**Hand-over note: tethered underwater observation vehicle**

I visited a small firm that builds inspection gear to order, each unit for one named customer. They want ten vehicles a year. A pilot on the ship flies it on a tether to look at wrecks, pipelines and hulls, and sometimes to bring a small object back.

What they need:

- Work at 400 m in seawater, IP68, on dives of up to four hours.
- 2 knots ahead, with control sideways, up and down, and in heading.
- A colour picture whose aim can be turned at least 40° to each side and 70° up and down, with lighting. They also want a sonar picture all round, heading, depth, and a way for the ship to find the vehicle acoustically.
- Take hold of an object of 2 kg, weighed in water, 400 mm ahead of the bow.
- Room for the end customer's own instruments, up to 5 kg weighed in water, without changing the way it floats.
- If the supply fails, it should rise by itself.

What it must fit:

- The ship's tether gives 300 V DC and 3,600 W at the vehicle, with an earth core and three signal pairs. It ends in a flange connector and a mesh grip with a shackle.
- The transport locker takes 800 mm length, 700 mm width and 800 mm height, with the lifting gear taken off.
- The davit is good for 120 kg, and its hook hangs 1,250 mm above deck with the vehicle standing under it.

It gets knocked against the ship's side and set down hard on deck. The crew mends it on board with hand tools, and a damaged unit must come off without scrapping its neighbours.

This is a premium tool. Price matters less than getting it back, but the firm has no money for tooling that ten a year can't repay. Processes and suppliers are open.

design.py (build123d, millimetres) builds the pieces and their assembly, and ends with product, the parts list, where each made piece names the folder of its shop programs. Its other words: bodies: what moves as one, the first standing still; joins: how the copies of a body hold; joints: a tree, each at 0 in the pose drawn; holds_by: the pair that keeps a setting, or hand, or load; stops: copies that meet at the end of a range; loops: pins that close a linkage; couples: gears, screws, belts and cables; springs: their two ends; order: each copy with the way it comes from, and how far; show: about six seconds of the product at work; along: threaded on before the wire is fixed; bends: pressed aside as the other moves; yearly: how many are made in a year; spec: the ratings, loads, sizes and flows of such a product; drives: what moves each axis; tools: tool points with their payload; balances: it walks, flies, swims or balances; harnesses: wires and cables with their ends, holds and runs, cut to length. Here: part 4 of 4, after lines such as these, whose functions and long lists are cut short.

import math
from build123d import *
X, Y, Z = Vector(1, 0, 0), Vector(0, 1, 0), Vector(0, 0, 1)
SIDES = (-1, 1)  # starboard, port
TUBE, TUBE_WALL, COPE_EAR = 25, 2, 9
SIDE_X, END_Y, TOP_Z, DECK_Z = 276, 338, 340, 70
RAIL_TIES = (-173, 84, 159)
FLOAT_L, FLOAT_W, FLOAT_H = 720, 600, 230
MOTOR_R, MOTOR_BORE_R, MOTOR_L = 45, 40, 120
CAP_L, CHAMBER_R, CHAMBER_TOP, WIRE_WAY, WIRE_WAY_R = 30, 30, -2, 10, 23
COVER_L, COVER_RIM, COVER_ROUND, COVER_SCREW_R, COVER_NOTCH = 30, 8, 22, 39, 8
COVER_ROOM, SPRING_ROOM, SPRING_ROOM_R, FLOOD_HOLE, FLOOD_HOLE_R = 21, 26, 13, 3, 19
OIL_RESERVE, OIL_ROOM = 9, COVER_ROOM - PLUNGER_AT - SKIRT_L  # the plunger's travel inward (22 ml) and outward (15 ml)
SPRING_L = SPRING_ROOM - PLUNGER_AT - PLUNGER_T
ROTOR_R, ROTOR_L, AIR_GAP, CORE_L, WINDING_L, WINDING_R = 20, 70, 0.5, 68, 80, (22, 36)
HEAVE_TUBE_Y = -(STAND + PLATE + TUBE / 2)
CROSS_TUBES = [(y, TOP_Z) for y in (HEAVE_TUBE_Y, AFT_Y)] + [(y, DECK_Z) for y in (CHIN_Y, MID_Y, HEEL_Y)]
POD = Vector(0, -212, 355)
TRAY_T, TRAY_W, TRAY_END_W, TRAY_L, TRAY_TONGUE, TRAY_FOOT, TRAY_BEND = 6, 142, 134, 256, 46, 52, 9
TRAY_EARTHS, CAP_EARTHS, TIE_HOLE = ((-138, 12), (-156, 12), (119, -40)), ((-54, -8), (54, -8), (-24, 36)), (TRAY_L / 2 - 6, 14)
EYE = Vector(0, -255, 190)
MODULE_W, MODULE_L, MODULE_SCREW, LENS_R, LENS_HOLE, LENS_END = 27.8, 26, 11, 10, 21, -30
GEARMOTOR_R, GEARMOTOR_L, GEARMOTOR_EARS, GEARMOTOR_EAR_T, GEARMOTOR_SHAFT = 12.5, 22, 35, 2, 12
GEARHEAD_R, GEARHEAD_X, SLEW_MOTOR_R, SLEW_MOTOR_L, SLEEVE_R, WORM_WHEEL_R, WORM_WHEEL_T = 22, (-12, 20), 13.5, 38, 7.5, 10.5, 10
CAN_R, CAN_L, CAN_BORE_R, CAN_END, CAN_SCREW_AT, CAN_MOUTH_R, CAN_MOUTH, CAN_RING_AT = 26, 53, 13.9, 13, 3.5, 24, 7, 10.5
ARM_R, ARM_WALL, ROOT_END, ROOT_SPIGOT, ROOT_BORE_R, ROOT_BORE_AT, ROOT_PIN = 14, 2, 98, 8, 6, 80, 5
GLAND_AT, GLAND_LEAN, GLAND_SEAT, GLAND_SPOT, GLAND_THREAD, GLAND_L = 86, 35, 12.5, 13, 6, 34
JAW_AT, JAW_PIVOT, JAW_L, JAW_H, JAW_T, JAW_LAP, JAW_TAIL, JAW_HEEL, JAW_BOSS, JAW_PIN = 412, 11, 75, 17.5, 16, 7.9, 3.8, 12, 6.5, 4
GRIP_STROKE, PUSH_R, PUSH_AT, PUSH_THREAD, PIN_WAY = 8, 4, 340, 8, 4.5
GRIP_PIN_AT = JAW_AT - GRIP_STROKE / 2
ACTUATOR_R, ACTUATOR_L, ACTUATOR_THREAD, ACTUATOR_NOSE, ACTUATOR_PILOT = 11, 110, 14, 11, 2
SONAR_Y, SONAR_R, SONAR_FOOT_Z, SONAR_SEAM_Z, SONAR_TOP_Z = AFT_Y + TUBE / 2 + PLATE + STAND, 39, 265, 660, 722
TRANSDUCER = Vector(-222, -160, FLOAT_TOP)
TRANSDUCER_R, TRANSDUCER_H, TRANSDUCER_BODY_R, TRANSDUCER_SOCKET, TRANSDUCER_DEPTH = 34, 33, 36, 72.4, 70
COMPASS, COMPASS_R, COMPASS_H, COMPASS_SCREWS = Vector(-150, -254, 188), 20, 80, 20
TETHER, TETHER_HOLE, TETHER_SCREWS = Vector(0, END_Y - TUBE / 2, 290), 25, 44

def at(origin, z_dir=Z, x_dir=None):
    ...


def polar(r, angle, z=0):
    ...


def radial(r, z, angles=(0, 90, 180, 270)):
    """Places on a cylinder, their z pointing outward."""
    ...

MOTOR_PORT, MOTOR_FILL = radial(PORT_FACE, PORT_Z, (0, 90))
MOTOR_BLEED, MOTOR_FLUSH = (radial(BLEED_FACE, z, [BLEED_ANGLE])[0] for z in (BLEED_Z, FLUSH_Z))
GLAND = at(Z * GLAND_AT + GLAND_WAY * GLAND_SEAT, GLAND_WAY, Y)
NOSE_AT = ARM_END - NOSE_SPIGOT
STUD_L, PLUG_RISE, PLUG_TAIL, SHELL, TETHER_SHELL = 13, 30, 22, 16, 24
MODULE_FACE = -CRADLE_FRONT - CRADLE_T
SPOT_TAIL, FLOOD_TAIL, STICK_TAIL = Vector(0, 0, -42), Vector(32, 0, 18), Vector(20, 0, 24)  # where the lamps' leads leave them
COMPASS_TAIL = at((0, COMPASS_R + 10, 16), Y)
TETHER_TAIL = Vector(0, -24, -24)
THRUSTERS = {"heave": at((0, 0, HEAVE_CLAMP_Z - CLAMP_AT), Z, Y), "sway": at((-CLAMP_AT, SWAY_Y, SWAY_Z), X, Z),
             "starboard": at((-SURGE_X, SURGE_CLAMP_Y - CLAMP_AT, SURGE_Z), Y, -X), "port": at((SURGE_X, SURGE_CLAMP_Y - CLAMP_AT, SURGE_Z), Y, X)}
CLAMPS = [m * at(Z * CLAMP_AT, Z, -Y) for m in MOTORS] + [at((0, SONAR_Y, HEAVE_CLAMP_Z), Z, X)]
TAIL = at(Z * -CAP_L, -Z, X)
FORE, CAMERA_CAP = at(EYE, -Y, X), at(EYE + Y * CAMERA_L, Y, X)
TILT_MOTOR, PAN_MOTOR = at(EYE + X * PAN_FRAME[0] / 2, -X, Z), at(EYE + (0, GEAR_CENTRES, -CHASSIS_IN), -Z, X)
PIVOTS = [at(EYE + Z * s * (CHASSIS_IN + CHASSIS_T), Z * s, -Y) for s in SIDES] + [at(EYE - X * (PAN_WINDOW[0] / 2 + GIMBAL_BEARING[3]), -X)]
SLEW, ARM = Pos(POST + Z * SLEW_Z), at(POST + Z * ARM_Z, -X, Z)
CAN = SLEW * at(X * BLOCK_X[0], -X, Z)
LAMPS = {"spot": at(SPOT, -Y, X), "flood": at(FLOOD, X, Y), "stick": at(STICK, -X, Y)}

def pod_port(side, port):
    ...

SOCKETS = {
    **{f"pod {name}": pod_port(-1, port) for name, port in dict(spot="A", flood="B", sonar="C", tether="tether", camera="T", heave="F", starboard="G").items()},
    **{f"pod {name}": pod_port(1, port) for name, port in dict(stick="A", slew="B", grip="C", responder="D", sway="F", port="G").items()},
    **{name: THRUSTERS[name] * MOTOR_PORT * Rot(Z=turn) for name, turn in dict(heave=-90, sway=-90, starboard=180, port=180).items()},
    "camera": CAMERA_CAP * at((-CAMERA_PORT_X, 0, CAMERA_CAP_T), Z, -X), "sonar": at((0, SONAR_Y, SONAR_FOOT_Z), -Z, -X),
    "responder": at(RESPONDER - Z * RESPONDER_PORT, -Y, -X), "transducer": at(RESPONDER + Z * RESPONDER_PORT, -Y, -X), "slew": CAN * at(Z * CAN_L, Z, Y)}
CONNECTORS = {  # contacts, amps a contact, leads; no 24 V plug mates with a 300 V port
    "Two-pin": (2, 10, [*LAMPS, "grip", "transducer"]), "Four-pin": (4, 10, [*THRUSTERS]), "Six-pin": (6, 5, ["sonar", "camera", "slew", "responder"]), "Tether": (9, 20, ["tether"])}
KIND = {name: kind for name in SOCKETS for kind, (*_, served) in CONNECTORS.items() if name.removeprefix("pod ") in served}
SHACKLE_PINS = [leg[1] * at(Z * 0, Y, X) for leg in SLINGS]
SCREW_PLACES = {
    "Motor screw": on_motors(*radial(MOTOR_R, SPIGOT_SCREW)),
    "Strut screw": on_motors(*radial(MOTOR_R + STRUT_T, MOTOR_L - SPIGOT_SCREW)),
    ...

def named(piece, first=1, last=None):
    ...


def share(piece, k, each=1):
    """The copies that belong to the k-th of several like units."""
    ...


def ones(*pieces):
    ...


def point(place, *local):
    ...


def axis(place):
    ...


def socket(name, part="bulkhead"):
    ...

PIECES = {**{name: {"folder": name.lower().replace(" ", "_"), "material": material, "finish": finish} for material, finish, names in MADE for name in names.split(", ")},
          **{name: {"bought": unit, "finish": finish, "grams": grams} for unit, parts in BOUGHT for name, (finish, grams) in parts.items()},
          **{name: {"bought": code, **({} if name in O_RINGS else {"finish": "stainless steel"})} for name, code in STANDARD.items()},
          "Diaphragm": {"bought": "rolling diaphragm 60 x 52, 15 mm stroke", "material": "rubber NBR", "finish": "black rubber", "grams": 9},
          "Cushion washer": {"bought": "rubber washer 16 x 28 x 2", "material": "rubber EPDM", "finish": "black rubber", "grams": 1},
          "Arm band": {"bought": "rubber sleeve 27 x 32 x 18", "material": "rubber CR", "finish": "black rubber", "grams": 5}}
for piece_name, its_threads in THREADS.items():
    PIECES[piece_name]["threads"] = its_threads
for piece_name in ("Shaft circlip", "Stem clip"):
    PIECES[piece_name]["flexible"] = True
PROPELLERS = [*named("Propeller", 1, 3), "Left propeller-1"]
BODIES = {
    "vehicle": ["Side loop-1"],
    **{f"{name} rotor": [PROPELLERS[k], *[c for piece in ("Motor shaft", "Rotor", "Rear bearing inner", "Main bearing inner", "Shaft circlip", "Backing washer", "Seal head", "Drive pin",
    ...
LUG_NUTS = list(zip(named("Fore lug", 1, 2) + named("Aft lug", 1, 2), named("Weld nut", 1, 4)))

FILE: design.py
WELDS = [  # TIG, in a jig that holds the four rod centres and a dummy post
    *LUG_NUTS,
    *[(f"{rail}-{k}", f"Side loop-{k}") for rail in ("Top rail", "Deck rail", "Skid upright", "Fore lug", "Aft lug") for k in (1, 2)],
    *[(f"Cross tube-{n + 1}", f"{'Top rail' if z == TOP_Z else 'Deck rail'}-{k}") for n, (y, z) in enumerate(CROSS_TUBES) for k in (1, 2)],
    *[(f"{piece}-{k}", f"Cross tube-{n}") for piece, tubes in {"Keel rail": (3, 4), "Inner rail": (4, 5), "Guard": (3,), "Cheek": (1,), "Surge plate": (2,)}.items() for n in tubes for k in (1, 2)],
    *[(f"{piece}-{k}", f"End tube-{n}") for piece, n in (("Side loop", 1), ("Side loop", 2), ("Guard", 1), ("Fore lug", 1), ("Aft lug", 2)) for k in (1, 2)],
    *[(f"{a}-{k}", f"{b}-{k}") for a, b in (("Skid upright", "Deck rail"), ("Cheek", "Guard"), ("Surge plate", "Inner rail"), ("Fore lug", "Top rail"), ("Aft lug", "Top rail")) for k in (1, 2)],
    *[(bar, f"{rail}-{k + 1}") for rail in ("Inner rail", "Deck rail") for k in (0, 1) for bar in share("Trim bar", k, 2)],
    *[pair for k in (1, 2) for pair in ((f"Tether stay-{k}", "Tether plate-1"), (f"Tether stay-{k}", f"Surge plate-{k}"), (f"Guard tab-{k}", "Guard-1"))],
    ones("Tether plate", "Stern bar"), ones("Compass tab", "Cheek"),
    ("Stern bar-1", "Cross tube-5"), ("Clamp pad-1", "Cross tube-1"), ("Clamp pad-2", "Keel rail-1"), ("Clamp pad-2", "Keel rail-2"), ("Clamp pad-3", "Cross tube-2"), ("Responder pad-1", "Cross tube-2"),
    ("Arm plate-1", "Cross tube-3"), ("Arm plate-1", "Top rail-2"), ones("Post lug", "Arm plate"), ones("Stay", "Arm plate"), ("Stay-1", "Cheek-2"), ones("Spot tab", "End tube"),
    ones("Flood tab", "Side loop"), ("Tether plate-1", "End tube-2"), ones("Hoop", "Hoop ring"), ones("Hoop leg", "Hoop ring"), ones("Hoop leg", "Hoop"), ones("Arm tube", "Arm root")]
PRESSED = [  # stators are shrunk in, standoffs clinched, seal heads and arm bands grip by their rubber, and bearing rings get retaining compound
    *[(f"{piece}-{k}", f"{seat}-{k}") for seat, pieces in {"Motor tube": ["Stator"], "Motor nose": ["Seal seat", "Wet bush"],
                                                           "Motor shaft": ["Rotor", "Rear bearing inner", "Main bearing inner", "Seal head", "Drive pin"]}.items() for piece in pieces for k in range(1, 5)],
    *[(c, "Tray-1") for c in named("Tray standoff", 1, 18)], *[(c, "Gimbal chassis-1") for c in named("Camera standoff", 1, 4) + named("Gimbal bearing outer", 1, 2)],
    *[(c, "Pan frame-1") for c in ("Pan spindle-1", "Pivot-1", "Gimbal bearing outer-3")], ("Pivot-2", "Cradle-1"),
    *zip(named("Gimbal bearing inner", 1, 3), ("Pan spindle-1", "Pivot-1", "Pivot-2")),
    ones("Post bush", "Post lug"), ("Post bush-2", "Slew block-1"), ones("Root pin", "Arm root"), ones("Root pin", "Post"), ones("Grip pin", "Push rod"),
    *[(c, "Gripper nose-1") for c in named("Jaw pin", 1, 2) + ones("Rod bush")], *[(c, "Arm tube-1") for c in named("Arm band", 1, 2)]]
CLAMPED = [*zip(named("Thruster strap", 1, 5), [*named("Motor tube", 1, 4), "Sonar body-1"]), *[(c, "Pod tube-1") for c in named("Pod strap", 1, 2)],
           ones("Camera strap", "Camera housing"), ones("Responder strap", "Responder")]
SOLDERED = [*[(c, "Drive board-1") for c in named("Inverter module", 1, 4)], ones("Converter module", "Supply board")]
SLEEVES = named("Fore sleeve", 1, 2) + named("Aft sleeve", 1, 2)
GLUED = [(c, "Float-1") for c in named("Insert", 1, 5) + SLEEVES]
TIED = [(c, "Deck rail-2") for c in named("Rail tie", 1, len(RAIL_TIES))]
FAR = 800


def put(names, *moves):
    """A step: one direction that the copies come from, or their moves from their place outward."""
    step = {"put": [names] if isinstance(names, str) else list(names)}
    if len(moves) == 1:
        step.update({"from": moves[0], "travel": FAR})
    elif moves:
        step["path"] = [*moves[:-1], moves[-1] * FAR]
    return step


def drive_in(name, first=1, last=None):
    """Screws, each along its own axis; those that point one way share a step."""
    ways = {}
    for k in range(first, (last or len(SCREW_PLACES[name])) + 1):
        ways.setdefault(tuple(round(v, 6) + 0 for v in axis(SCREW_PLACES[name][k - 1])), []).append(f"{name}-{k}")
    return [put(names, way) for way, names in ways.items()]


def group(name, steps, *moves):
    return [{"group": name, "steps": steps}, put(f"@{name}", *moves)]


def thruster_steps(name):
    k, place = list(THRUSTERS).index(name), THRUSTERS[name]
    ahead, n, four = axis(place), k + 1, (4 * k + 1, 4 * k + 4)
    rear_ring, front_ring = share("Motor O-ring", k, 2)
    return [
        put(f"Motor shaft-{n}"), put(f"Rotor-{n}", -ahead), put([f"Rear bearing inner-{n}", f"Rear bearing outer-{n}"], -ahead),
        put(f"Bearing retainer-{n}", ahead), put([f"Main bearing inner-{n}", f"Main bearing outer-{n}"], ahead),
        *[put(f"{piece}-{n}", ahead) for piece in ("Shaft circlip", "Backing washer", "Seal head")],
        *group(f"{name} nose", [put(f"Motor nose-{n}"), put([f"Seal seat-{n}", front_ring], -ahead), put(f"Wet bush-{n}", ahead)], ahead), *drive_in("Retainer screw", 3 * k + 1, 3 * k + 3),
        *group(f"{name} stator", [put(f"Motor tube-{n}"), put(f"Stator-{n}", ahead)], -ahead),
        *group(f"{name} cap", [put(f"Motor cap-{n}"), put([rear_ring, f"Wave washer-{n}"], ahead), put(socket(name), axis(SOCKETS[name])), put(f"Fill nipple-{n}", axis(place * MOTOR_FILL))], -ahead),
        *drive_in("Motor screw", *four), *[put(f"{piece}-{n}", -ahead) for piece in ("Diaphragm", "Plunger", "Compensator spring", "Compensator cover")], *drive_in("Cover screw", *four),
        put(f"Stem clip-{n}", -place.x_axis.direction), put(f"Seal plug-{n}", axis(place * MOTOR_BLEED)),  # filled with oil and bled
        put(f"Thrust washer-{n}", ahead), put(f"Drive pin-{n}", place.x_axis.direction),
        *[put(c, axis(place * p)) for c, p in zip(share("Strut", k, 4), radial(MOTOR_R, 0))], *drive_in("Strut screw", *four),
        *group(f"{name} nozzle", [put(f"Nozzle-{n}"), put(f"Inlet grille-{n}", -ahead), *drive_in("Grille screw", 8 * k + 1, 8 * k + 4)], ahead), *drive_in("Nozzle screw", *four),
        *[put(c, ahead) for c in (PROPELLERS[k], f"Propeller washer-{n}", f"Propeller nut-{n}", f"Outlet grille-{n}")], *drive_in("Grille screw", 8 * k + 5, 8 * k + 8),
        *clamp_steps(k)]


def clamp_steps(k):
    up = CLAMPS[k].y_axis.direction
    return [put(f"Thruster saddle-{k + 1}", -up), put(f"Thruster strap-{k + 1}", up), *drive_in("Strap screw", 4 * k + 1, 4 * k + 4)]


def pivot_steps(pivot, k):
    """The pivot takes its bearing first, over a hollow anvil under the inner ring. The two are then pressed home by a sleeve on the outer ring whose core is set down on
    the pivot's head, with an anvil behind the pivot's hole and a forked shim between the two pieces that it joins, so that no force passes the balls."""
    out = axis(PIVOTS[k - 1])
    return group(f"gimbal bearing {k}", [put([f"Gimbal bearing inner-{k}", f"Gimbal bearing outer-{k}"]), put(pivot, out)], out)


def side_steps(k):
    return [put(f"Side loop-{k}"), put(f"Skid upright-{k}", Z), put(f"Deck rail-{k}", Z), put(f"Top rail-{k}", Z)]


def cap_steps(k):
    out = X * SIDES[k]
    bulkheads = [socket(name) for name, place in SOCKETS.items() if name.startswith("pod") and axis(place).dot(out) > 0]
    return [put(ones("Pod cap", "Port pod cap")[k]), put(share("Pod O-ring", k, 2), -out), put(bulkheads + ["Depth sensor-1"] * k, out),
            put([f"Seal plug-{k + 5}", *share("Anode", k, 2)], out), *drive_in("Anode screw", 2 * k + 1, 2 * k + 2),
            put(share("Earth washer", k + 1, 3), -out), *drive_in("Earth screw", 3 * k + 4, 3 * k + 6)]


FRAME_STEPS = [
    *side_steps(1), put(named("End tube", 1, 2) + named("Cross tube", 1, 5), X), put(ones("Spot tab", "Flood tab"), X),
    *[put(c, X) for c in (*ones("Inner rail", "Surge plate", "Guard", "Cheek", "Keel rail"), "Keel rail-2", "Guard-2", "Cheek-2", "Inner rail-2", "Surge plate-2")],
    *group("port side", side_steps(2), X), put(named("Trim bar", 1, 4), -Z), put("Stern bar-1", Y), put(["Clamp pad-1", "Clamp pad-3", "Tether plate-1"], Z), put(["Clamp pad-2", "Responder pad-1"], X),
    put("Arm plate-1", -X * 30 - Y * 0.5, -Y), put("Post lug-1", -Y), put("Stay-1", X),
    put(named("Tether stay", 1, 2), Z), put(named("Guard tab", 1, 2), -Y), put("Compass tab-1", -X),
    *[step for k, (lug_copy, nut) in enumerate(LUG_NUTS, 1) for step in group(f"lug {k}", [put(lug_copy), put(nut, -Z)], Z)]]
CAMERA_STEPS = [
    put("Camera cap-1"), put("Camera O-ring-1", -Y), put([socket("camera"), "Seal plug-7", "Anode-5"], Y), *drive_in("Anode screw", 5),
    *group("chassis", [put("Gimbal chassis-1"), put(named("Camera standoff", 1, 4), Y)], -Y),
    *drive_in("Chassis screw"), put("Camera board-1", -Y), *drive_in("Board screw", 19), put(["Gearmotor-2", "Gearmotor shaft-2"], Z * 15, X), *drive_in("Gearmotor screw", 3),
    *group("gimbal", [
        put("Pan frame-1"), put("Cradle-1", -Y), *pivot_steps("Pivot-2", 3),  # the anvil stands between the cheeks of the empty cradle
        put(ones("Gearmotor", "Gearmotor shaft"), X), *drive_in("Gearmotor screw", 1, 2), *drive_in("Set screw", 3), put("Camera module-1", Y), *drive_in("Module screw"),
        put("Balance weight-1", -X), *drive_in("Weight screw")], -Y),
    *pivot_steps("Pivot-1", 2), *pivot_steps("Pan spindle-1", 1), put("Pan gear-1", -Z), put("Pan gear-2", -Z), *drive_in("Set screw", 1, 2),
    put("Camera housing-1", -Y), *drive_in("Camera screw"), *[put(c, -Y) for c in ones("Dome O-ring", "Dome", "Dome ring")], *drive_in("Ring screw")]
POD_STEPS = [
    *cap_steps(0), *group("tray", [put("Tray-1"), put(named("Tray standoff", 1, 6), Z), put(named("Tray standoff", 7, 18), -Z)], X), *drive_in("Tray screw"),
    *group("inverters", [put("Drive board-1"), put(named("Inverter module", 1, 4), Z)], -Z), put("Control board-1", Z),
    *group("supply", [put("Supply board-1"), put("Converter module-1", -Z)], Z), *drive_in("Board screw", 1, 18), *drive_in("Inverter screw"),
    put(named("Earth washer", 1, 3), Z), *drive_in("Earth screw", 1, 3), put("Pod tube-1", X), put(named("Tray wedge", 1, 2), X), *drive_in("Wedge screw"),
    *group("port pod cap", cap_steps(1), X), *drive_in("Pod screw")]
ARM_STEPS = [
    put("Arm root-1"), put("Arm tube-1", -X), put("Arm band-1", -X), put("Arm band-2", -X),
    *group("gripper", [put("Gripper nose-1"), put("Rod bush-1", -X), put(ones("Nose O-ring", "Rod O-ring"), X), put(ones("Grip actuator", "Grip ram"), X), put("Push rod-1", -X),
                       put("Jaw-1", Z), put("Jaw-2", -Z), put(named("Jaw pin", 1, 2), -Y), put("Grip pin-1", -Y)], -X), *drive_in("Nose screw"), put("Penetrator-1", axis(ARM * GLAND))]
SLEW_STEPS = [
    put("Slew block-1"), put("Post bush-2", -Z), put(ones("Slew gearmotor", "Slew output"), -X),
    *group("slew can", [put("Slew can-1"), put("Can O-ring-1", X), put(socket("slew"), -X)], -X), *drive_in("Can screw")]
PLUG_WAYS = {"heave": [Z * 20, -X], "sway": [-X], "sonar": [-Z * 50, X * -40, Y], "responder": [X], "transducer": [X], "slew": [-Y], **{f"pod {name}": [-Z * 25, axis(SOCKETS[f"pod {name}"])] for name in THRUSTERS},
             **{f"pod {name}": [Z * (8 if name == "tether" else 5), axis(SOCKETS[f"pod {name}"])] for name in ("spot", "flood", "sonar", "tether", "stick", "slew", "grip", "responder")}}
ORDER = [
    *FRAME_STEPS,
    put(["Camera saddle-1", *named("Pod saddle", 1, 2)], Z), *[put(share("Saddle screw", k, 2), X * -30 * s, Z) for k, s in enumerate(SIDES)], *drive_in("Saddle screw", 5),
    *group("camera", CAMERA_STEPS, -Y), put("Camera strap-1", Y * 75, X), *drive_in("Strap screw", 27), put(socket("camera", "plug"), Y),
    *group("sway thruster", thruster_steps("sway"), Z * 5, X), *drive_in("Foot screw", 5, 8),
    *[step for k, s, name in ((2, -1, "starboard"), (3, 1, "port")) for step in (
        *group(f"{name} thruster", thruster_steps(name), X * 3 * s, Y), put(share("Foot screw", k, 4), X * -40 * s, -Z))],
    *group("responder", [put(ones("Responder", "Responder tail")), put([socket("responder"), socket("transducer")], -Y), put("Responder saddle-1", Z), put("Responder strap-1", -Z),
                         *drive_in("Strap screw", 21, 22)], -Z * 2, X), put(named("Foot screw", 21, 22), Z),
    put("Tether socket-1", -Y * 40, Z), put(named("Socket screw", 1, 2), -Y * 60, Z),
    *group("sonar", [put(ones("Sonar body", "Sonar head")), put(socket("sonar"), -Z), *clamp_steps(4)], Z), put(named("Foot screw", 17, 20), -Y * 60, Z),
    *group("heave thruster", thruster_steps("heave"), Y * 5, Z), put(named("Foot screw", 1, 4), -Y * 60, Z),
    put("Post bush-1", Z * 10, -Y), *group("arm", ARM_STEPS, -Y), *group("post", [put("Post-1"), put("Post O-ring-1", Z)], Z * 56, -Y), put("Root pin-1", -Y),
    *group("slew drive", SLEW_STEPS, Z * 50, -Y), put(named("Block screw", 1, 3), Y * 40, X),
    put(ones("Spot lamp", "Spot glass"), -Y), *group("flood lamp", [put(ones("Flood lamp", "Flood collar", "Flood glass")), put("Reflector-1", Y), *drive_in("Reflector screw")], -Y),
    put(ones("Stick lamp", "Stick glass"), -Y), *drive_in("Lamp screw"), put("Stick screw-1", Y * 40, X),
    put("Compass-1", Z), *drive_in("Compass screw"), *drive_in("Tab bolt"), {"put": [tie for tie, _ in TIED], "in_place": "tied"},
    *group("pod", POD_STEPS, Z), put(named("Pod strap", 1, 2), Z), *drive_in("Strap screw", 23, 26),
    *[put(socket(name, "plug"), axis(place) * 10, *PLUG_WAYS.get(name, [axis(place)]))
      for name, place in SOCKETS.items() if name != "camera"],
    put(named("Trim weight", 1, 2), -Z), *drive_in("Trim screw"), put(named("Stern weight", 1, 2), Y), *drive_in("Stern screw"),
    put(named("Fore rod", 1, 2) + named("Aft rod", 1, 2), Z),  # with thread locker, by a tommy bar
    *group("float", [put("Float-1"), put(named("Insert", 1, 3) + SLEEVES, Z),
                     *[put(f"{piece}-{k + skip}", X * -30 * s, Z) for piece, skip in (("Insert", 3), ("Notch washer", 0), ("Notch bolt", 0)) for k, s in zip((1, 2), SIDES)]], Z),
    put("Responder transducer-1", Z), *group("transducer guard", [put("Hoop ring-1"), put("Hoop leg-1", Z), put("Hoop-1", Z)], Z), *drive_in("Hoop screw"),
    put(named("Cushion washer", 1, 4), Z), put(named("Spreader", 1, 4), Z), put(named("Eye nut", 1, 4), Z),
    put("Bridle-1", Z), *[put(f"Shackle pin-{k + 1}", axis(place)) for k, place in enumerate(SHACKLE_PINS)]]

# Rails
#   300 V DC, 12 A     tether, from the isolated and earth-watched deck supply; 10.4 A with everything at its rating
#                      on the supply board a 15 A fuse feeds the thrusters (9.4 A) and a 2 A fuse the converter (1 A), so that neither blacks out the other
#   24 V, 12 A         isolated converter on the supply board, to the control board, whose fuses reset themselves
#   15 V, 0.2 A        gate supply, with 3.3 V, on the drive board
#   5 V and 3.3 V      on the control board, 0.2 A; 12 V, 0.5 A and 3.3 V on the camera board
# Loads and inputs
#   four thrusters     an inverter and a 5 A fuse each on the drive board, 2.6 A (5.2 A peak); leads heave, sway, starboard, port
#                      578 W at the shaft take 2.35 A of the bus; each controller caps its mean shunt current at 2.6 A, so peak torque is for starting and reversing
#   pan, tilt, video   two bridges limited to 0.24 A and two potentiometer inputs on the camera board; lead camera
#   slew, grip         two bridges limited to 0.78 and 0.49 A (9.4 N m, 710 N) on the control board, with the slew's potentiometer input
#                      and the grip's shunt, by which it is switched off once it stalls; leads slew, grip
#   three lamps        a fused dimmer each on the control board; leads spot, flood, stick
#   sonar, responder   fused 24 V with serial pair or trigger from the control board; leads sonar, responder, transducer
#   compass            24 V and the data pair, by a branch of the camera's lead
#   depth sensor       analogue input on the control board, beside its damp sensor
#   earth              tether core to the frame by the socket's shell, to tray and pod caps by rings on serrated washers, to each stator by its lead's fourth core
#   stop button        on the deck console, opens the tether's contactor; lost telemetry drops the drive board's RUN line
DATA, SONAR_PAIR, VIDEO = [("DATA_A", "white"), ("DATA_B", "brown")], [("SONAR_A", "grey"), ("SONAR_B", "pink")], [("VIDEO_P", "violet"), ("VIDEO_N", "blue")]
BUS, EARTH = [("TETHER", "red", 10.4), ("HV_RETURN", "black", 10.4)], [("PE", "green-yellow")]


def feed(plus, minus, amps):
    return [(plus, "red", amps), (minus, "black", amps)]


def servo(name, amps):
    return feed(f"{name}_M1", f"{name}_M2", amps) + [("+3V3", "orange", 0.001), (f"{name}_ANGLE", "white"), ("GND", "blue")]


CORES = {  # net, colour, amps, in the order of the pins
    **{name: [(f"{name.upper()}_{phase}", colour, 2.6) for phase, colour in zip("WVU", ("grey", "black", "brown"))] + EARTH for name in THRUSTERS},
    **{name: feed(f"{name.upper()}_HIGH", f"{name.upper()}_LOW", amps) for name, amps in dict(spot=3.1, flood=4.2, stick=2.1).items()},
    "sonar": SONAR_PAIR + feed("SONAR_24V", "GND", 0.4), "camera": feed("CAMERA_24V", "GND", 0.3) + DATA + VIDEO, "tether": DATA + SONAR_PAIR + VIDEO,
    "slew": servo("SLEW", 0.5), "grip": feed("GRIP_M1", "GRIP_M2", 0.4), "responder": feed("RESPONDER_24V", "GND", 0.2) + [("TRIGGER", "white")]}
HEAVY, POWER, SIGNAL, FINE = "AWG14 PTFE 600 V", "AWG20 PTFE 600 V", "AWG26 silicone", "AWG28 silicone"


def header(name, ref, threaded=False):
    """threaded: the wires pass a connector's port before their housing goes on."""
    return {"board": f"{name} board-1", "ref": ref, "fitted_in_place": threaded, "keyed": "coding pegs and a label"}


def bus_header(*where):
    return {**header(*where), "amps": 16}  # MSTB 2,5 HC


def tails(copy, place, by="lead", pitch=1.2):
    """Wires that leave a unit along the z of that place."""
    return {"on": copy, "by": by, "at": place.position, "out": axis(place), "row": place.x_axis.direction, "pitch": pitch}


def stud(name, by="lead", pitch=1.4):
    return tails(socket(name), SOCKETS[name] * at(Z * -STUD_L, -Z, Y), by, pitch)

def plug(name):
    pins, amps, _ = CONNECTORS[KIND[name]]
    return {"on": socket(name), "drawn": socket(name, "plug"), "by": f"M17 {pins}", "at": point(SOCKETS[name], PLUG_TAIL, 0, PLUG_RISE), "out": SOCKETS[name].x_axis.direction,
            "amps": amps, "keyed": "guide pin, and a coloured sleeve for each port"}


def wires(cores, size, a="a", b="b", skip=0):
    return [[net, f"{a}.{k + skip}", f"{b}.{k}", f"{size} {colour}", *amps] for k, (net, colour, *amps) in enumerate(cores, 1)]


def loom(name, after, a, b, cores, size, *way, cover="twisted", **holds):
    """Single wires inside a housing; way: their free length, then where they are led."""
    return {"name": name, "after": after, "ends": {"a": a, "b": b}, "holds": holds, "runs": [{"via": ["a", *way, "b"], **({"cover": cover} if cover else {})}], "wires": wires(cores, size)}


def earth(n):
    place = SCREW_PLACES["Earth screw"][n - 1]
    return {"on": f"Earth screw-{n}", "by": "ring M4", "at": place.position, "out": place.x_axis.direction, "row": axis(place)}


def thruster_tails(name, ref, length, screw):
    """The phases go to the drive board, and the earth core to the cap."""
    return {"name": f"{name.capitalize()} tails", "after": POD_SHUT, "ends": {"a": stud(f"pod {name}"), "b": header("Drive", ref, True), "earth": earth(screw)},
            "runs": [{"via": ["a", length, "b"], "cover": "twisted"}, ["a", 60, "earth"]], "wires": wires(CORES[name][:3], POWER) + wires(EARTH, POWER, b="earth", skip=3)}


def moulded(copy, place):
    return {"on": copy, "by": "mould", "at": place.position, "out": axis(place)}


SEA_CABLES = {**dict.fromkeys(THRUSTERS, ("4x1.0 PUR cable 600 V", 7)), **dict.fromkeys(LAMPS, ("2x0.75 PUR cable", 5.6)), "tether": ("9x0.25 PUR cable 600 V with three twisted pairs", 10.5),
              "sonar": ("4x0.25 screened cable", 5.3), "camera": ("6x0.25 screened cable", 6.1), "slew": ("5x0.25 PUR cable", 5.2), "responder": ("3x0.25 PUR cable", 4.3),
              "grip": ("2x0.25 red robot cable", 4)}
MOULDED = {"tether": moulded("Tether socket-1", at(TETHER, Y, Z) * at(TETHER_TAIL, -Y)), "grip": moulded("Penetrator-1", ARM * GLAND * Pos(Z * GLAND_L)),
           "spot": moulded("Spot lamp-1", LAMPS["spot"] * at(SPOT_TAIL, -Z)), "flood": moulded("Flood lamp-1", LAMPS["flood"] * at(FLOOD_TAIL, X)),
           "stick": moulded("Stick lamp-1", LAMPS["stick"] * at(STICK_TAIL, X))}


def cable(kind, d, start, end, cores):
    return {"kind": kind, "d": d, "from": start, "to": end, "cores": [[net, str(k), str(k), *rest] for k, (net, *rest) in enumerate(cores, 1)]}


def leads(title, names, runs, holds=None):
    """Cables in the sea, each from its plug on the pod to its unit."""
    ends, cables = {}, []
    for name in names:
        cores = CORES[name] + [(net, f"{colour} 2.5 mm2", *amps) for net, colour, *amps in BUS + EARTH if name == "tether"]
        ends.update({f"pod {name}": plug(f"pod {name}"), name: MOULDED.get(name) or plug(name)})
        cables.append(cable(*SEA_CABLES[name], f"pod {name}", name, cores))
    return {"name": title, "after": "Trim weight-1", "ends": ends, "holds": holds or {}, "runs": runs, "cables": cables}  # the plugs are moulded on and go in with their leads


def lead(name, *way, **holds):
    return leads(f"{name.capitalize()} lead", [name], [[f"pod {name}", *way, name]], holds)


def under(tube, x, y, d, along):
    """A tie that hangs a bundle of that diameter under a top tube."""
    return {"tie": tube, "at": [x, y, TOP_Z - (TUBE + d) / 2], "along": along}


def camera_lead():
    """A moulded Y: one leg to the camera, the other to the compass."""
    harness = leads("Camera lead", ["camera"], [["pod camera", 92, "y", 275, [-190, -145, 192], "camera"], ["y", 170, [-200, -180, 222], "compass"]], {"y": {"at": [-235, -212, 290], "along": -Z}})
    harness["ends"]["compass"] = moulded("Compass-1", Pos(COMPASS) * COMPASS_TAIL)
    harness["cables"].append(cable("4x0.25 screened cable", 5.3, "pod camera", "compass", feed("CAMERA_24V", "GND", 0.05) + DATA))
    return harness


TETHER_STUD = SOCKETS["pod tether"] * Pos(Z * -STUD_L)
CAP_LOOP = 220  # the port cap swings clear while a hand plugs its tails
SLEW_COIL = [point(CAN, *polar(9, 90 * k, CAN_L - CAN_END - 5 - k)) for k in range(7)]
POD_SHUT, GIMBAL_DONE = "Earth screw-1", "Set screw-2"
HARNESSES = [
    leads("Rail bundle", ["tether", "sonar", "heave"],
          [["pod tether", 158, [-246, -125, 296], "fore", 65, "branch", 85, "middle", 85, "aft", 320, [-170, 292, 303], "tether"], ["pod sonar", 210, [-252, -165, 288], "fore"],
           ["pod heave", 265, [-258, -215, 255], [-276, -130, 285], "fore"], ["branch", 300, [-170, 72, 280], "heave"], ["aft", 310, [-190, 245, 292], [-100, 236, 250], "sonar"]],
          {name: under("Top rail-1", -SIDE_X, y, 17, Y) for name, y in dict(fore=-50, branch=15, middle=100, aft=185).items()}),
    leads("Cross bundle", ["sway", "responder"],
          [["pod sway", 285, [250, -195, 245], [250, -115, 280], "tie", 315, [95, -88, 262], [-20, -112, 222], "sway"],
           ["pod responder", 145, [235, -120, 305], "tie", 150, [150, -45, 288], "responder"]], {"tie": under("Cross tube-1", 185, HEAVE_TUBE_Y, 11.3, X)}),
    lead("starboard", 305, [-243, -130, 220]),
    lead("port", 295, [235, -130, 235], [250, -30, 205]),
    lead("spot", 280, [-235, -272, 265], [-226, -262, 215], [-200, -225, 212], [-185, -225, 248]),
    lead("flood", 220, [-242, -228, 215]),
    lead("stick", 85),
    camera_lead(),
    lead("slew", 280, [228, -232, 255], [175, -230, 222], [125, -262, 225]),
    lead("grip", 335, [238, -195, 220], [200, -250, 160], [186, -305, 158]),
    {"name": "Transducer lead", "after": "Responder transducer-1",
     "ends": {"head": moulded("Responder transducer-1", at(TRANSDUCER - Z * TRANSDUCER_DEPTH, -Z)), "bottle": plug("transducer")},
     "holds": {name: {"tie": "Cross tube-1", "at": [x, HEAVE_TUBE_Y - TUBE / 2 - 2.3, TOP_Z + 2], "along": X} for name, x in dict(outer=-140, starboard=-74, port=74).items()},
     "runs": [["head", 280, [-222, -140, 420], [-220, -130, 360], [-195, -98, 342], "outer", 67, "starboard", 149, "port", 222, [150, -88, 310], [155, -45, 275], "bottle"]],
     "cables": [cable("2x0.25 screened cable", 4.6, "head", "bottle", feed("PING_A", "PING_B", 0.1))]},

    {"name": "Tether tails", "after": POD_SHUT,
     "ends": {"a": {**stud("pod tether"), "pins": {str(k + 1): point(TETHER_STUD, *polar(4.5, 40 * k)) for k in range(9)}}, "data": header("Control", "J8", True), "bus": bus_header("Supply", "J1", True), "earth": earth(1)},
     "holds": {"fork": {"at": point(TETHER_STUD, 0, 0, -22), "along": X}},
     "runs": [["a", 22.5, "fork", 57, "bus"], {"via": ["fork", 85, "data"], "cover": "twisted"}, ["fork", 50, "earth"]],
     "wires": wires(CORES["tether"], "AWG26 PTFE 600 V", b="data") + wires(BUS, HEAVY, b="bus", skip=6) + wires(EARTH, HEAVY, b="earth", skip=8)},
    thruster_tails("heave", "J3", 100, 5), thruster_tails("starboard", "J4", 70, 4), thruster_tails("port", "J5", CAP_LOOP, 8), thruster_tails("sway", "J6", CAP_LOOP, 7),
    loom("Starboard bond", POD_SHUT, earth(2), earth(6), EARTH, HEAVY, 80, cover=None), loom("Port bond", POD_SHUT, earth(3), earth(9), EARTH, HEAVY, CAP_LOOP, cover=None),
    *[loom(f"{name.capitalize()} tails", POD_SHUT, stud(f"pod {name}"), header("Control", ref, True), CORES[name], size, length) for name, ref, size, length in (
        ("spot", "J3", POWER, 85), ("flood", "J4", POWER, 85), ("stick", "J5", POWER, CAP_LOOP), ("slew", "J6", SIGNAL, CAP_LOOP),
        ("grip", "J7", SIGNAL, CAP_LOOP), ("sonar", "J9", SIGNAL, 95), ("camera", "J10", SIGNAL, 135), ("responder", "J11", SIGNAL, CAP_LOOP))],
    loom("Depth tails", POD_SHUT, tails("Depth sensor-1", pod_port(1, "T") * at(Z * -STUD_L, -Z, Y)), header("Control", "J12", True), feed("+5V", "GND", 0.01) + [("DEPTH", "white")], SIGNAL, CAP_LOOP + 40),
    loom("Bus link", POD_SHUT, bus_header("Supply", "J2"), bus_header("Drive", "J1"), feed("+300V", "HV_RETURN", 9.4), HEAVY, 185, POD + (60, 35, 45), POD + (128, 40, 22), "edge", 65, POD + (152, -8, -10),
         edge={"tie": "Tray-1", "at": POD + (TRAY_L / 2 + 2.2, TIE_HOLE[1], 0), "along": Y}),
    loom("24 V link", POD_SHUT, header("Supply", "J3"), header("Control", "J1"), feed("+24V", "GND", 11)[::-1], "AWG16 PTFE", 85),
    loom("Drive link", POD_SHUT, header("Control", "J2"), header("Drive", "J2"),
         [("LINK_3V3", "orange", 0.02), ("LINK_DEMAND", "white"), ("LINK_RUN", "yellow"), ("LINK_ANSWER", "brown"), ("GND", "black")], SIGNAL, 70, POD + (-145, -42, 0)),

    *[loom(f"{name.capitalize()} winding", f"@{name} cap", stud(name, "solder", 2.5), tails(f"Stator-{k + 1}", place * at((-WIRE_WAY_R - 1, 0, (MOTOR_L - WINDING_L) / 2), -Z, Y), pitch=1.5),
           CORES[name], POWER, 80, cover=None) for k, (name, place) in enumerate(THRUSTERS.items())],
    loom("Slew motor wires", "Slew gearmotor-1", stud("slew"), tails("Slew gearmotor-1", SLEW * at(X * (GEARHEAD_X[0] - SLEW_MOTOR_L), -X, Z), "solder"), CORES["slew"], FINE, 100, *SLEW_COIL, cover=None),
    loom("Grip motor wires", "@gripper", tails("Penetrator-1", ARM * GLAND * at(Z * -GLAND_THREAD, -Z, X), "solder", 2), tails("Grip actuator-1", ARM * at(Z * (NOSE_AT - ACTUATOR_L), -Z, Y)),
         CORES["grip"], SIGNAL, 205, *[point(ARM, 0, 0, s) for s in (GLAND_AT + 6, ROOT_END + 15)]),

    loom("Camera inlet", GIMBAL_DONE, stud("camera"), header("Camera", "J1", True), CORES["camera"], FINE, 55),
    loom("Video wires", GIMBAL_DONE, tails("Camera module-1", FORE * at(Z * (MODULE_FACE - MODULE_L), -Z, X)), header("Camera", "J2"), feed("+12V", "GND", 0.2) + VIDEO, "AWG30 silicone", 96),
    loom("Tilt wires", GIMBAL_DONE, tails("Gearmotor-1", TILT_MOTOR * at((0, GEARMOTOR_R, 6 - GEARMOTOR_L), Y, Z)), header("Camera", "J3"), servo("TILT", 0.2), FINE, 100, cover=None),
    loom("Pan wires", GIMBAL_DONE, tails("Gearmotor-2", PAN_MOTOR * at((-GEARMOTOR_R, 0, 6 - GEARMOTOR_L), -X, Z)), header("Camera", "J4"), servo("PAN", 0.2), FINE, 32, cover=None)]

JAW_PIVOTS = [point(ARM, s * JAW_PIVOT, 0, JAW_AT) for s in (1, -1)]
GRIP_PIN = point(ARM, 0, 0, GRIP_PIN_AT)

product = {
    "name": "Tethered observation ROV",
    "yearly": 10,
    "pieces": PIECES,
    "bodies": BODIES,
    "joins": [[*pair, kind] for kind, pairs in dict(weld=WELDS, press=PRESSED, clamp=CLAMPED, solder=SOLDERED, glue=GLUED, tie=TIED).items() for pair in pairs],
    "joints": [
        *[{"name": f"{name} propeller", "type": "hinge", "on": "vehicle", "moves": f"{name} rotor", "at": point(place, 0, 0, MOTOR_L), "axis": axis(place)} for name, place in THRUSTERS.items()],
        *[{"name": f"{name} compensator", "type": "slide", "on": "vehicle", "moves": f"{name} plunger", "at": point(place * TAIL, 0, 0, COVER_L), "axis": axis(place * TAIL),
           "range": [-OIL_RESERVE, OIL_ROOM], "holds_by": "load"} for name, place in THRUSTERS.items()],
        {"name": "camera pan", "type": "hinge", "on": "vehicle", "moves": "pan frame", "at": EYE, "axis": Z, "range": [-45, 45]},
        {"name": "pan motor", "type": "hinge", "on": "vehicle", "moves": "pan pinion", "at": PAN_MOTOR.position, "axis": Z},
        {"name": "camera tilt", "type": "hinge", "on": "pan frame", "moves": "camera", "at": EYE, "axis": X, "range": [-80, 80]},
        {"name": "sonar scan", "type": "hinge", "on": "vehicle", "moves": "sonar head", "at": [0, SONAR_Y, SONAR_SEAM_Z], "axis": Z},
        {"name": "arm slew", "type": "hinge", "on": "vehicle", "moves": "arm", "at": ARM.position, "axis": Z, "range": [0, 120]},
        {"name": "grip", "type": "slide", "on": "arm", "moves": "push rod", "at": GRIP_PIN, "axis": -X, "range": [0, GRIP_STROKE]},
        {"name": "upper jaw", "type": "hinge", "on": "arm", "moves": "upper jaw", "at": JAW_PIVOTS[0], "axis": Y},
        {"name": "lower jaw", "type": "hinge", "on": "arm", "moves": "lower jaw", "at": JAW_PIVOTS[1], "axis": -Y}],
    "loops": [{"between": [jaw, "push rod"], "type": "slot", "at": GRIP_PIN, "axis": Y, "along": (GRIP_PIN - pivot).normalized()} for jaw, pivot in zip(("upper jaw", "lower jaw"), JAW_PIVOTS)],
    "couples": [{"follows": "pan motor", "drive": "camera pan", "ratio": -1, "between": ["Pan gear-2", "Pan gear-1"]}],
    "stops": [{"joint": f"{name} compensator", "at": end, "between": [f"{piece}-{k}", f"Compensator cover-{k}"]}
              for k, name in enumerate(THRUSTERS, 1) for piece, end in (("Stem clip", -OIL_RESERVE), ("Plunger", OIL_ROOM))],
    "bends": list(zip(named("Diaphragm", 1, 4), named("Plunger", 1, 4))),
    "springs": [{"copy": f"Compensator spring-{k}", "from": [f"{name} plunger", point(place * TAIL, 0, 0, SPRING_ROOM - SPRING_L)], "to": ["vehicle", point(place * TAIL, 0, 0, SPRING_ROOM)]}
                for k, (name, place) in enumerate(THRUSTERS.items(), 1)],
    "drives": [
        *[{"joint": f"{name} propeller", "by": [f"Stator-{k + 1}", f"Rotor-{k + 1}"], "rated": 1.6, "peak": 3.2, "speed": 20700} for k, name in enumerate(THRUSTERS)],
        {"joint": "camera pan", "by": ["Gearmotor-2", "Gearmotor shaft-2"], "rated": 0.3, "peak": 0.5, "speed": 30},
        {"joint": "camera tilt", "by": ones("Gearmotor", "Gearmotor shaft"), "rated": 0.3, "peak": 0.5, "speed": 30},
        {"joint": "sonar scan", "by": ones("Sonar body", "Sonar head"), "rated": 0.1, "peak": 0.15, "speed": 90},
        {"joint": "arm slew", "by": ones("Slew gearmotor", "Slew output"), "rated": 6, "peak": 10, "speed": 20},
        {"joint": "grip", "by": ones("Grip actuator", "Grip ram"), "rated": 600, "peak": 800, "speed": 4}],
    "tools": [{"on": "Gripper nose-1", "at": point(ARM, 0, 0, JAW_AT + 45), "payload_kg": 2}],
    "balances": True,  # it swims: 8 N light in seawater, buoyancy 138 mm above the centre of mass, upright and 4 degrees bow down
    "harnesses": HARNESSES,
    "order": ORDER,
    "show": [
        {"light": True, "seconds": 0.3},
        {"move": {"heave propeller": 1080, "starboard propeller": 1080, "port propeller": -1080, "sonar scan": 150, "camera pan": -40, "arm slew": 35}, "seconds": 1.8},
        {"move": {"sway propeller": 1080, "starboard propeller": 2160, "port propeller": -2160, "sonar scan": 300, "camera pan": 10, "camera tilt": 40, "arm slew": 70, "grip": GRIP_STROKE}, "seconds": 2},
        {"move": {"heave propeller": -720, "sway propeller": 1800, "sonar scan": 450, "camera pan": 30, "camera tilt": 12, "arm slew": 95, "grip": 0}, "seconds": 2}],
    "spec": {"size": [FLOAT_W, FLOAT_L, None], "grams": 100000, "volts": 300, "watts": 3600, "ip": 68},
}
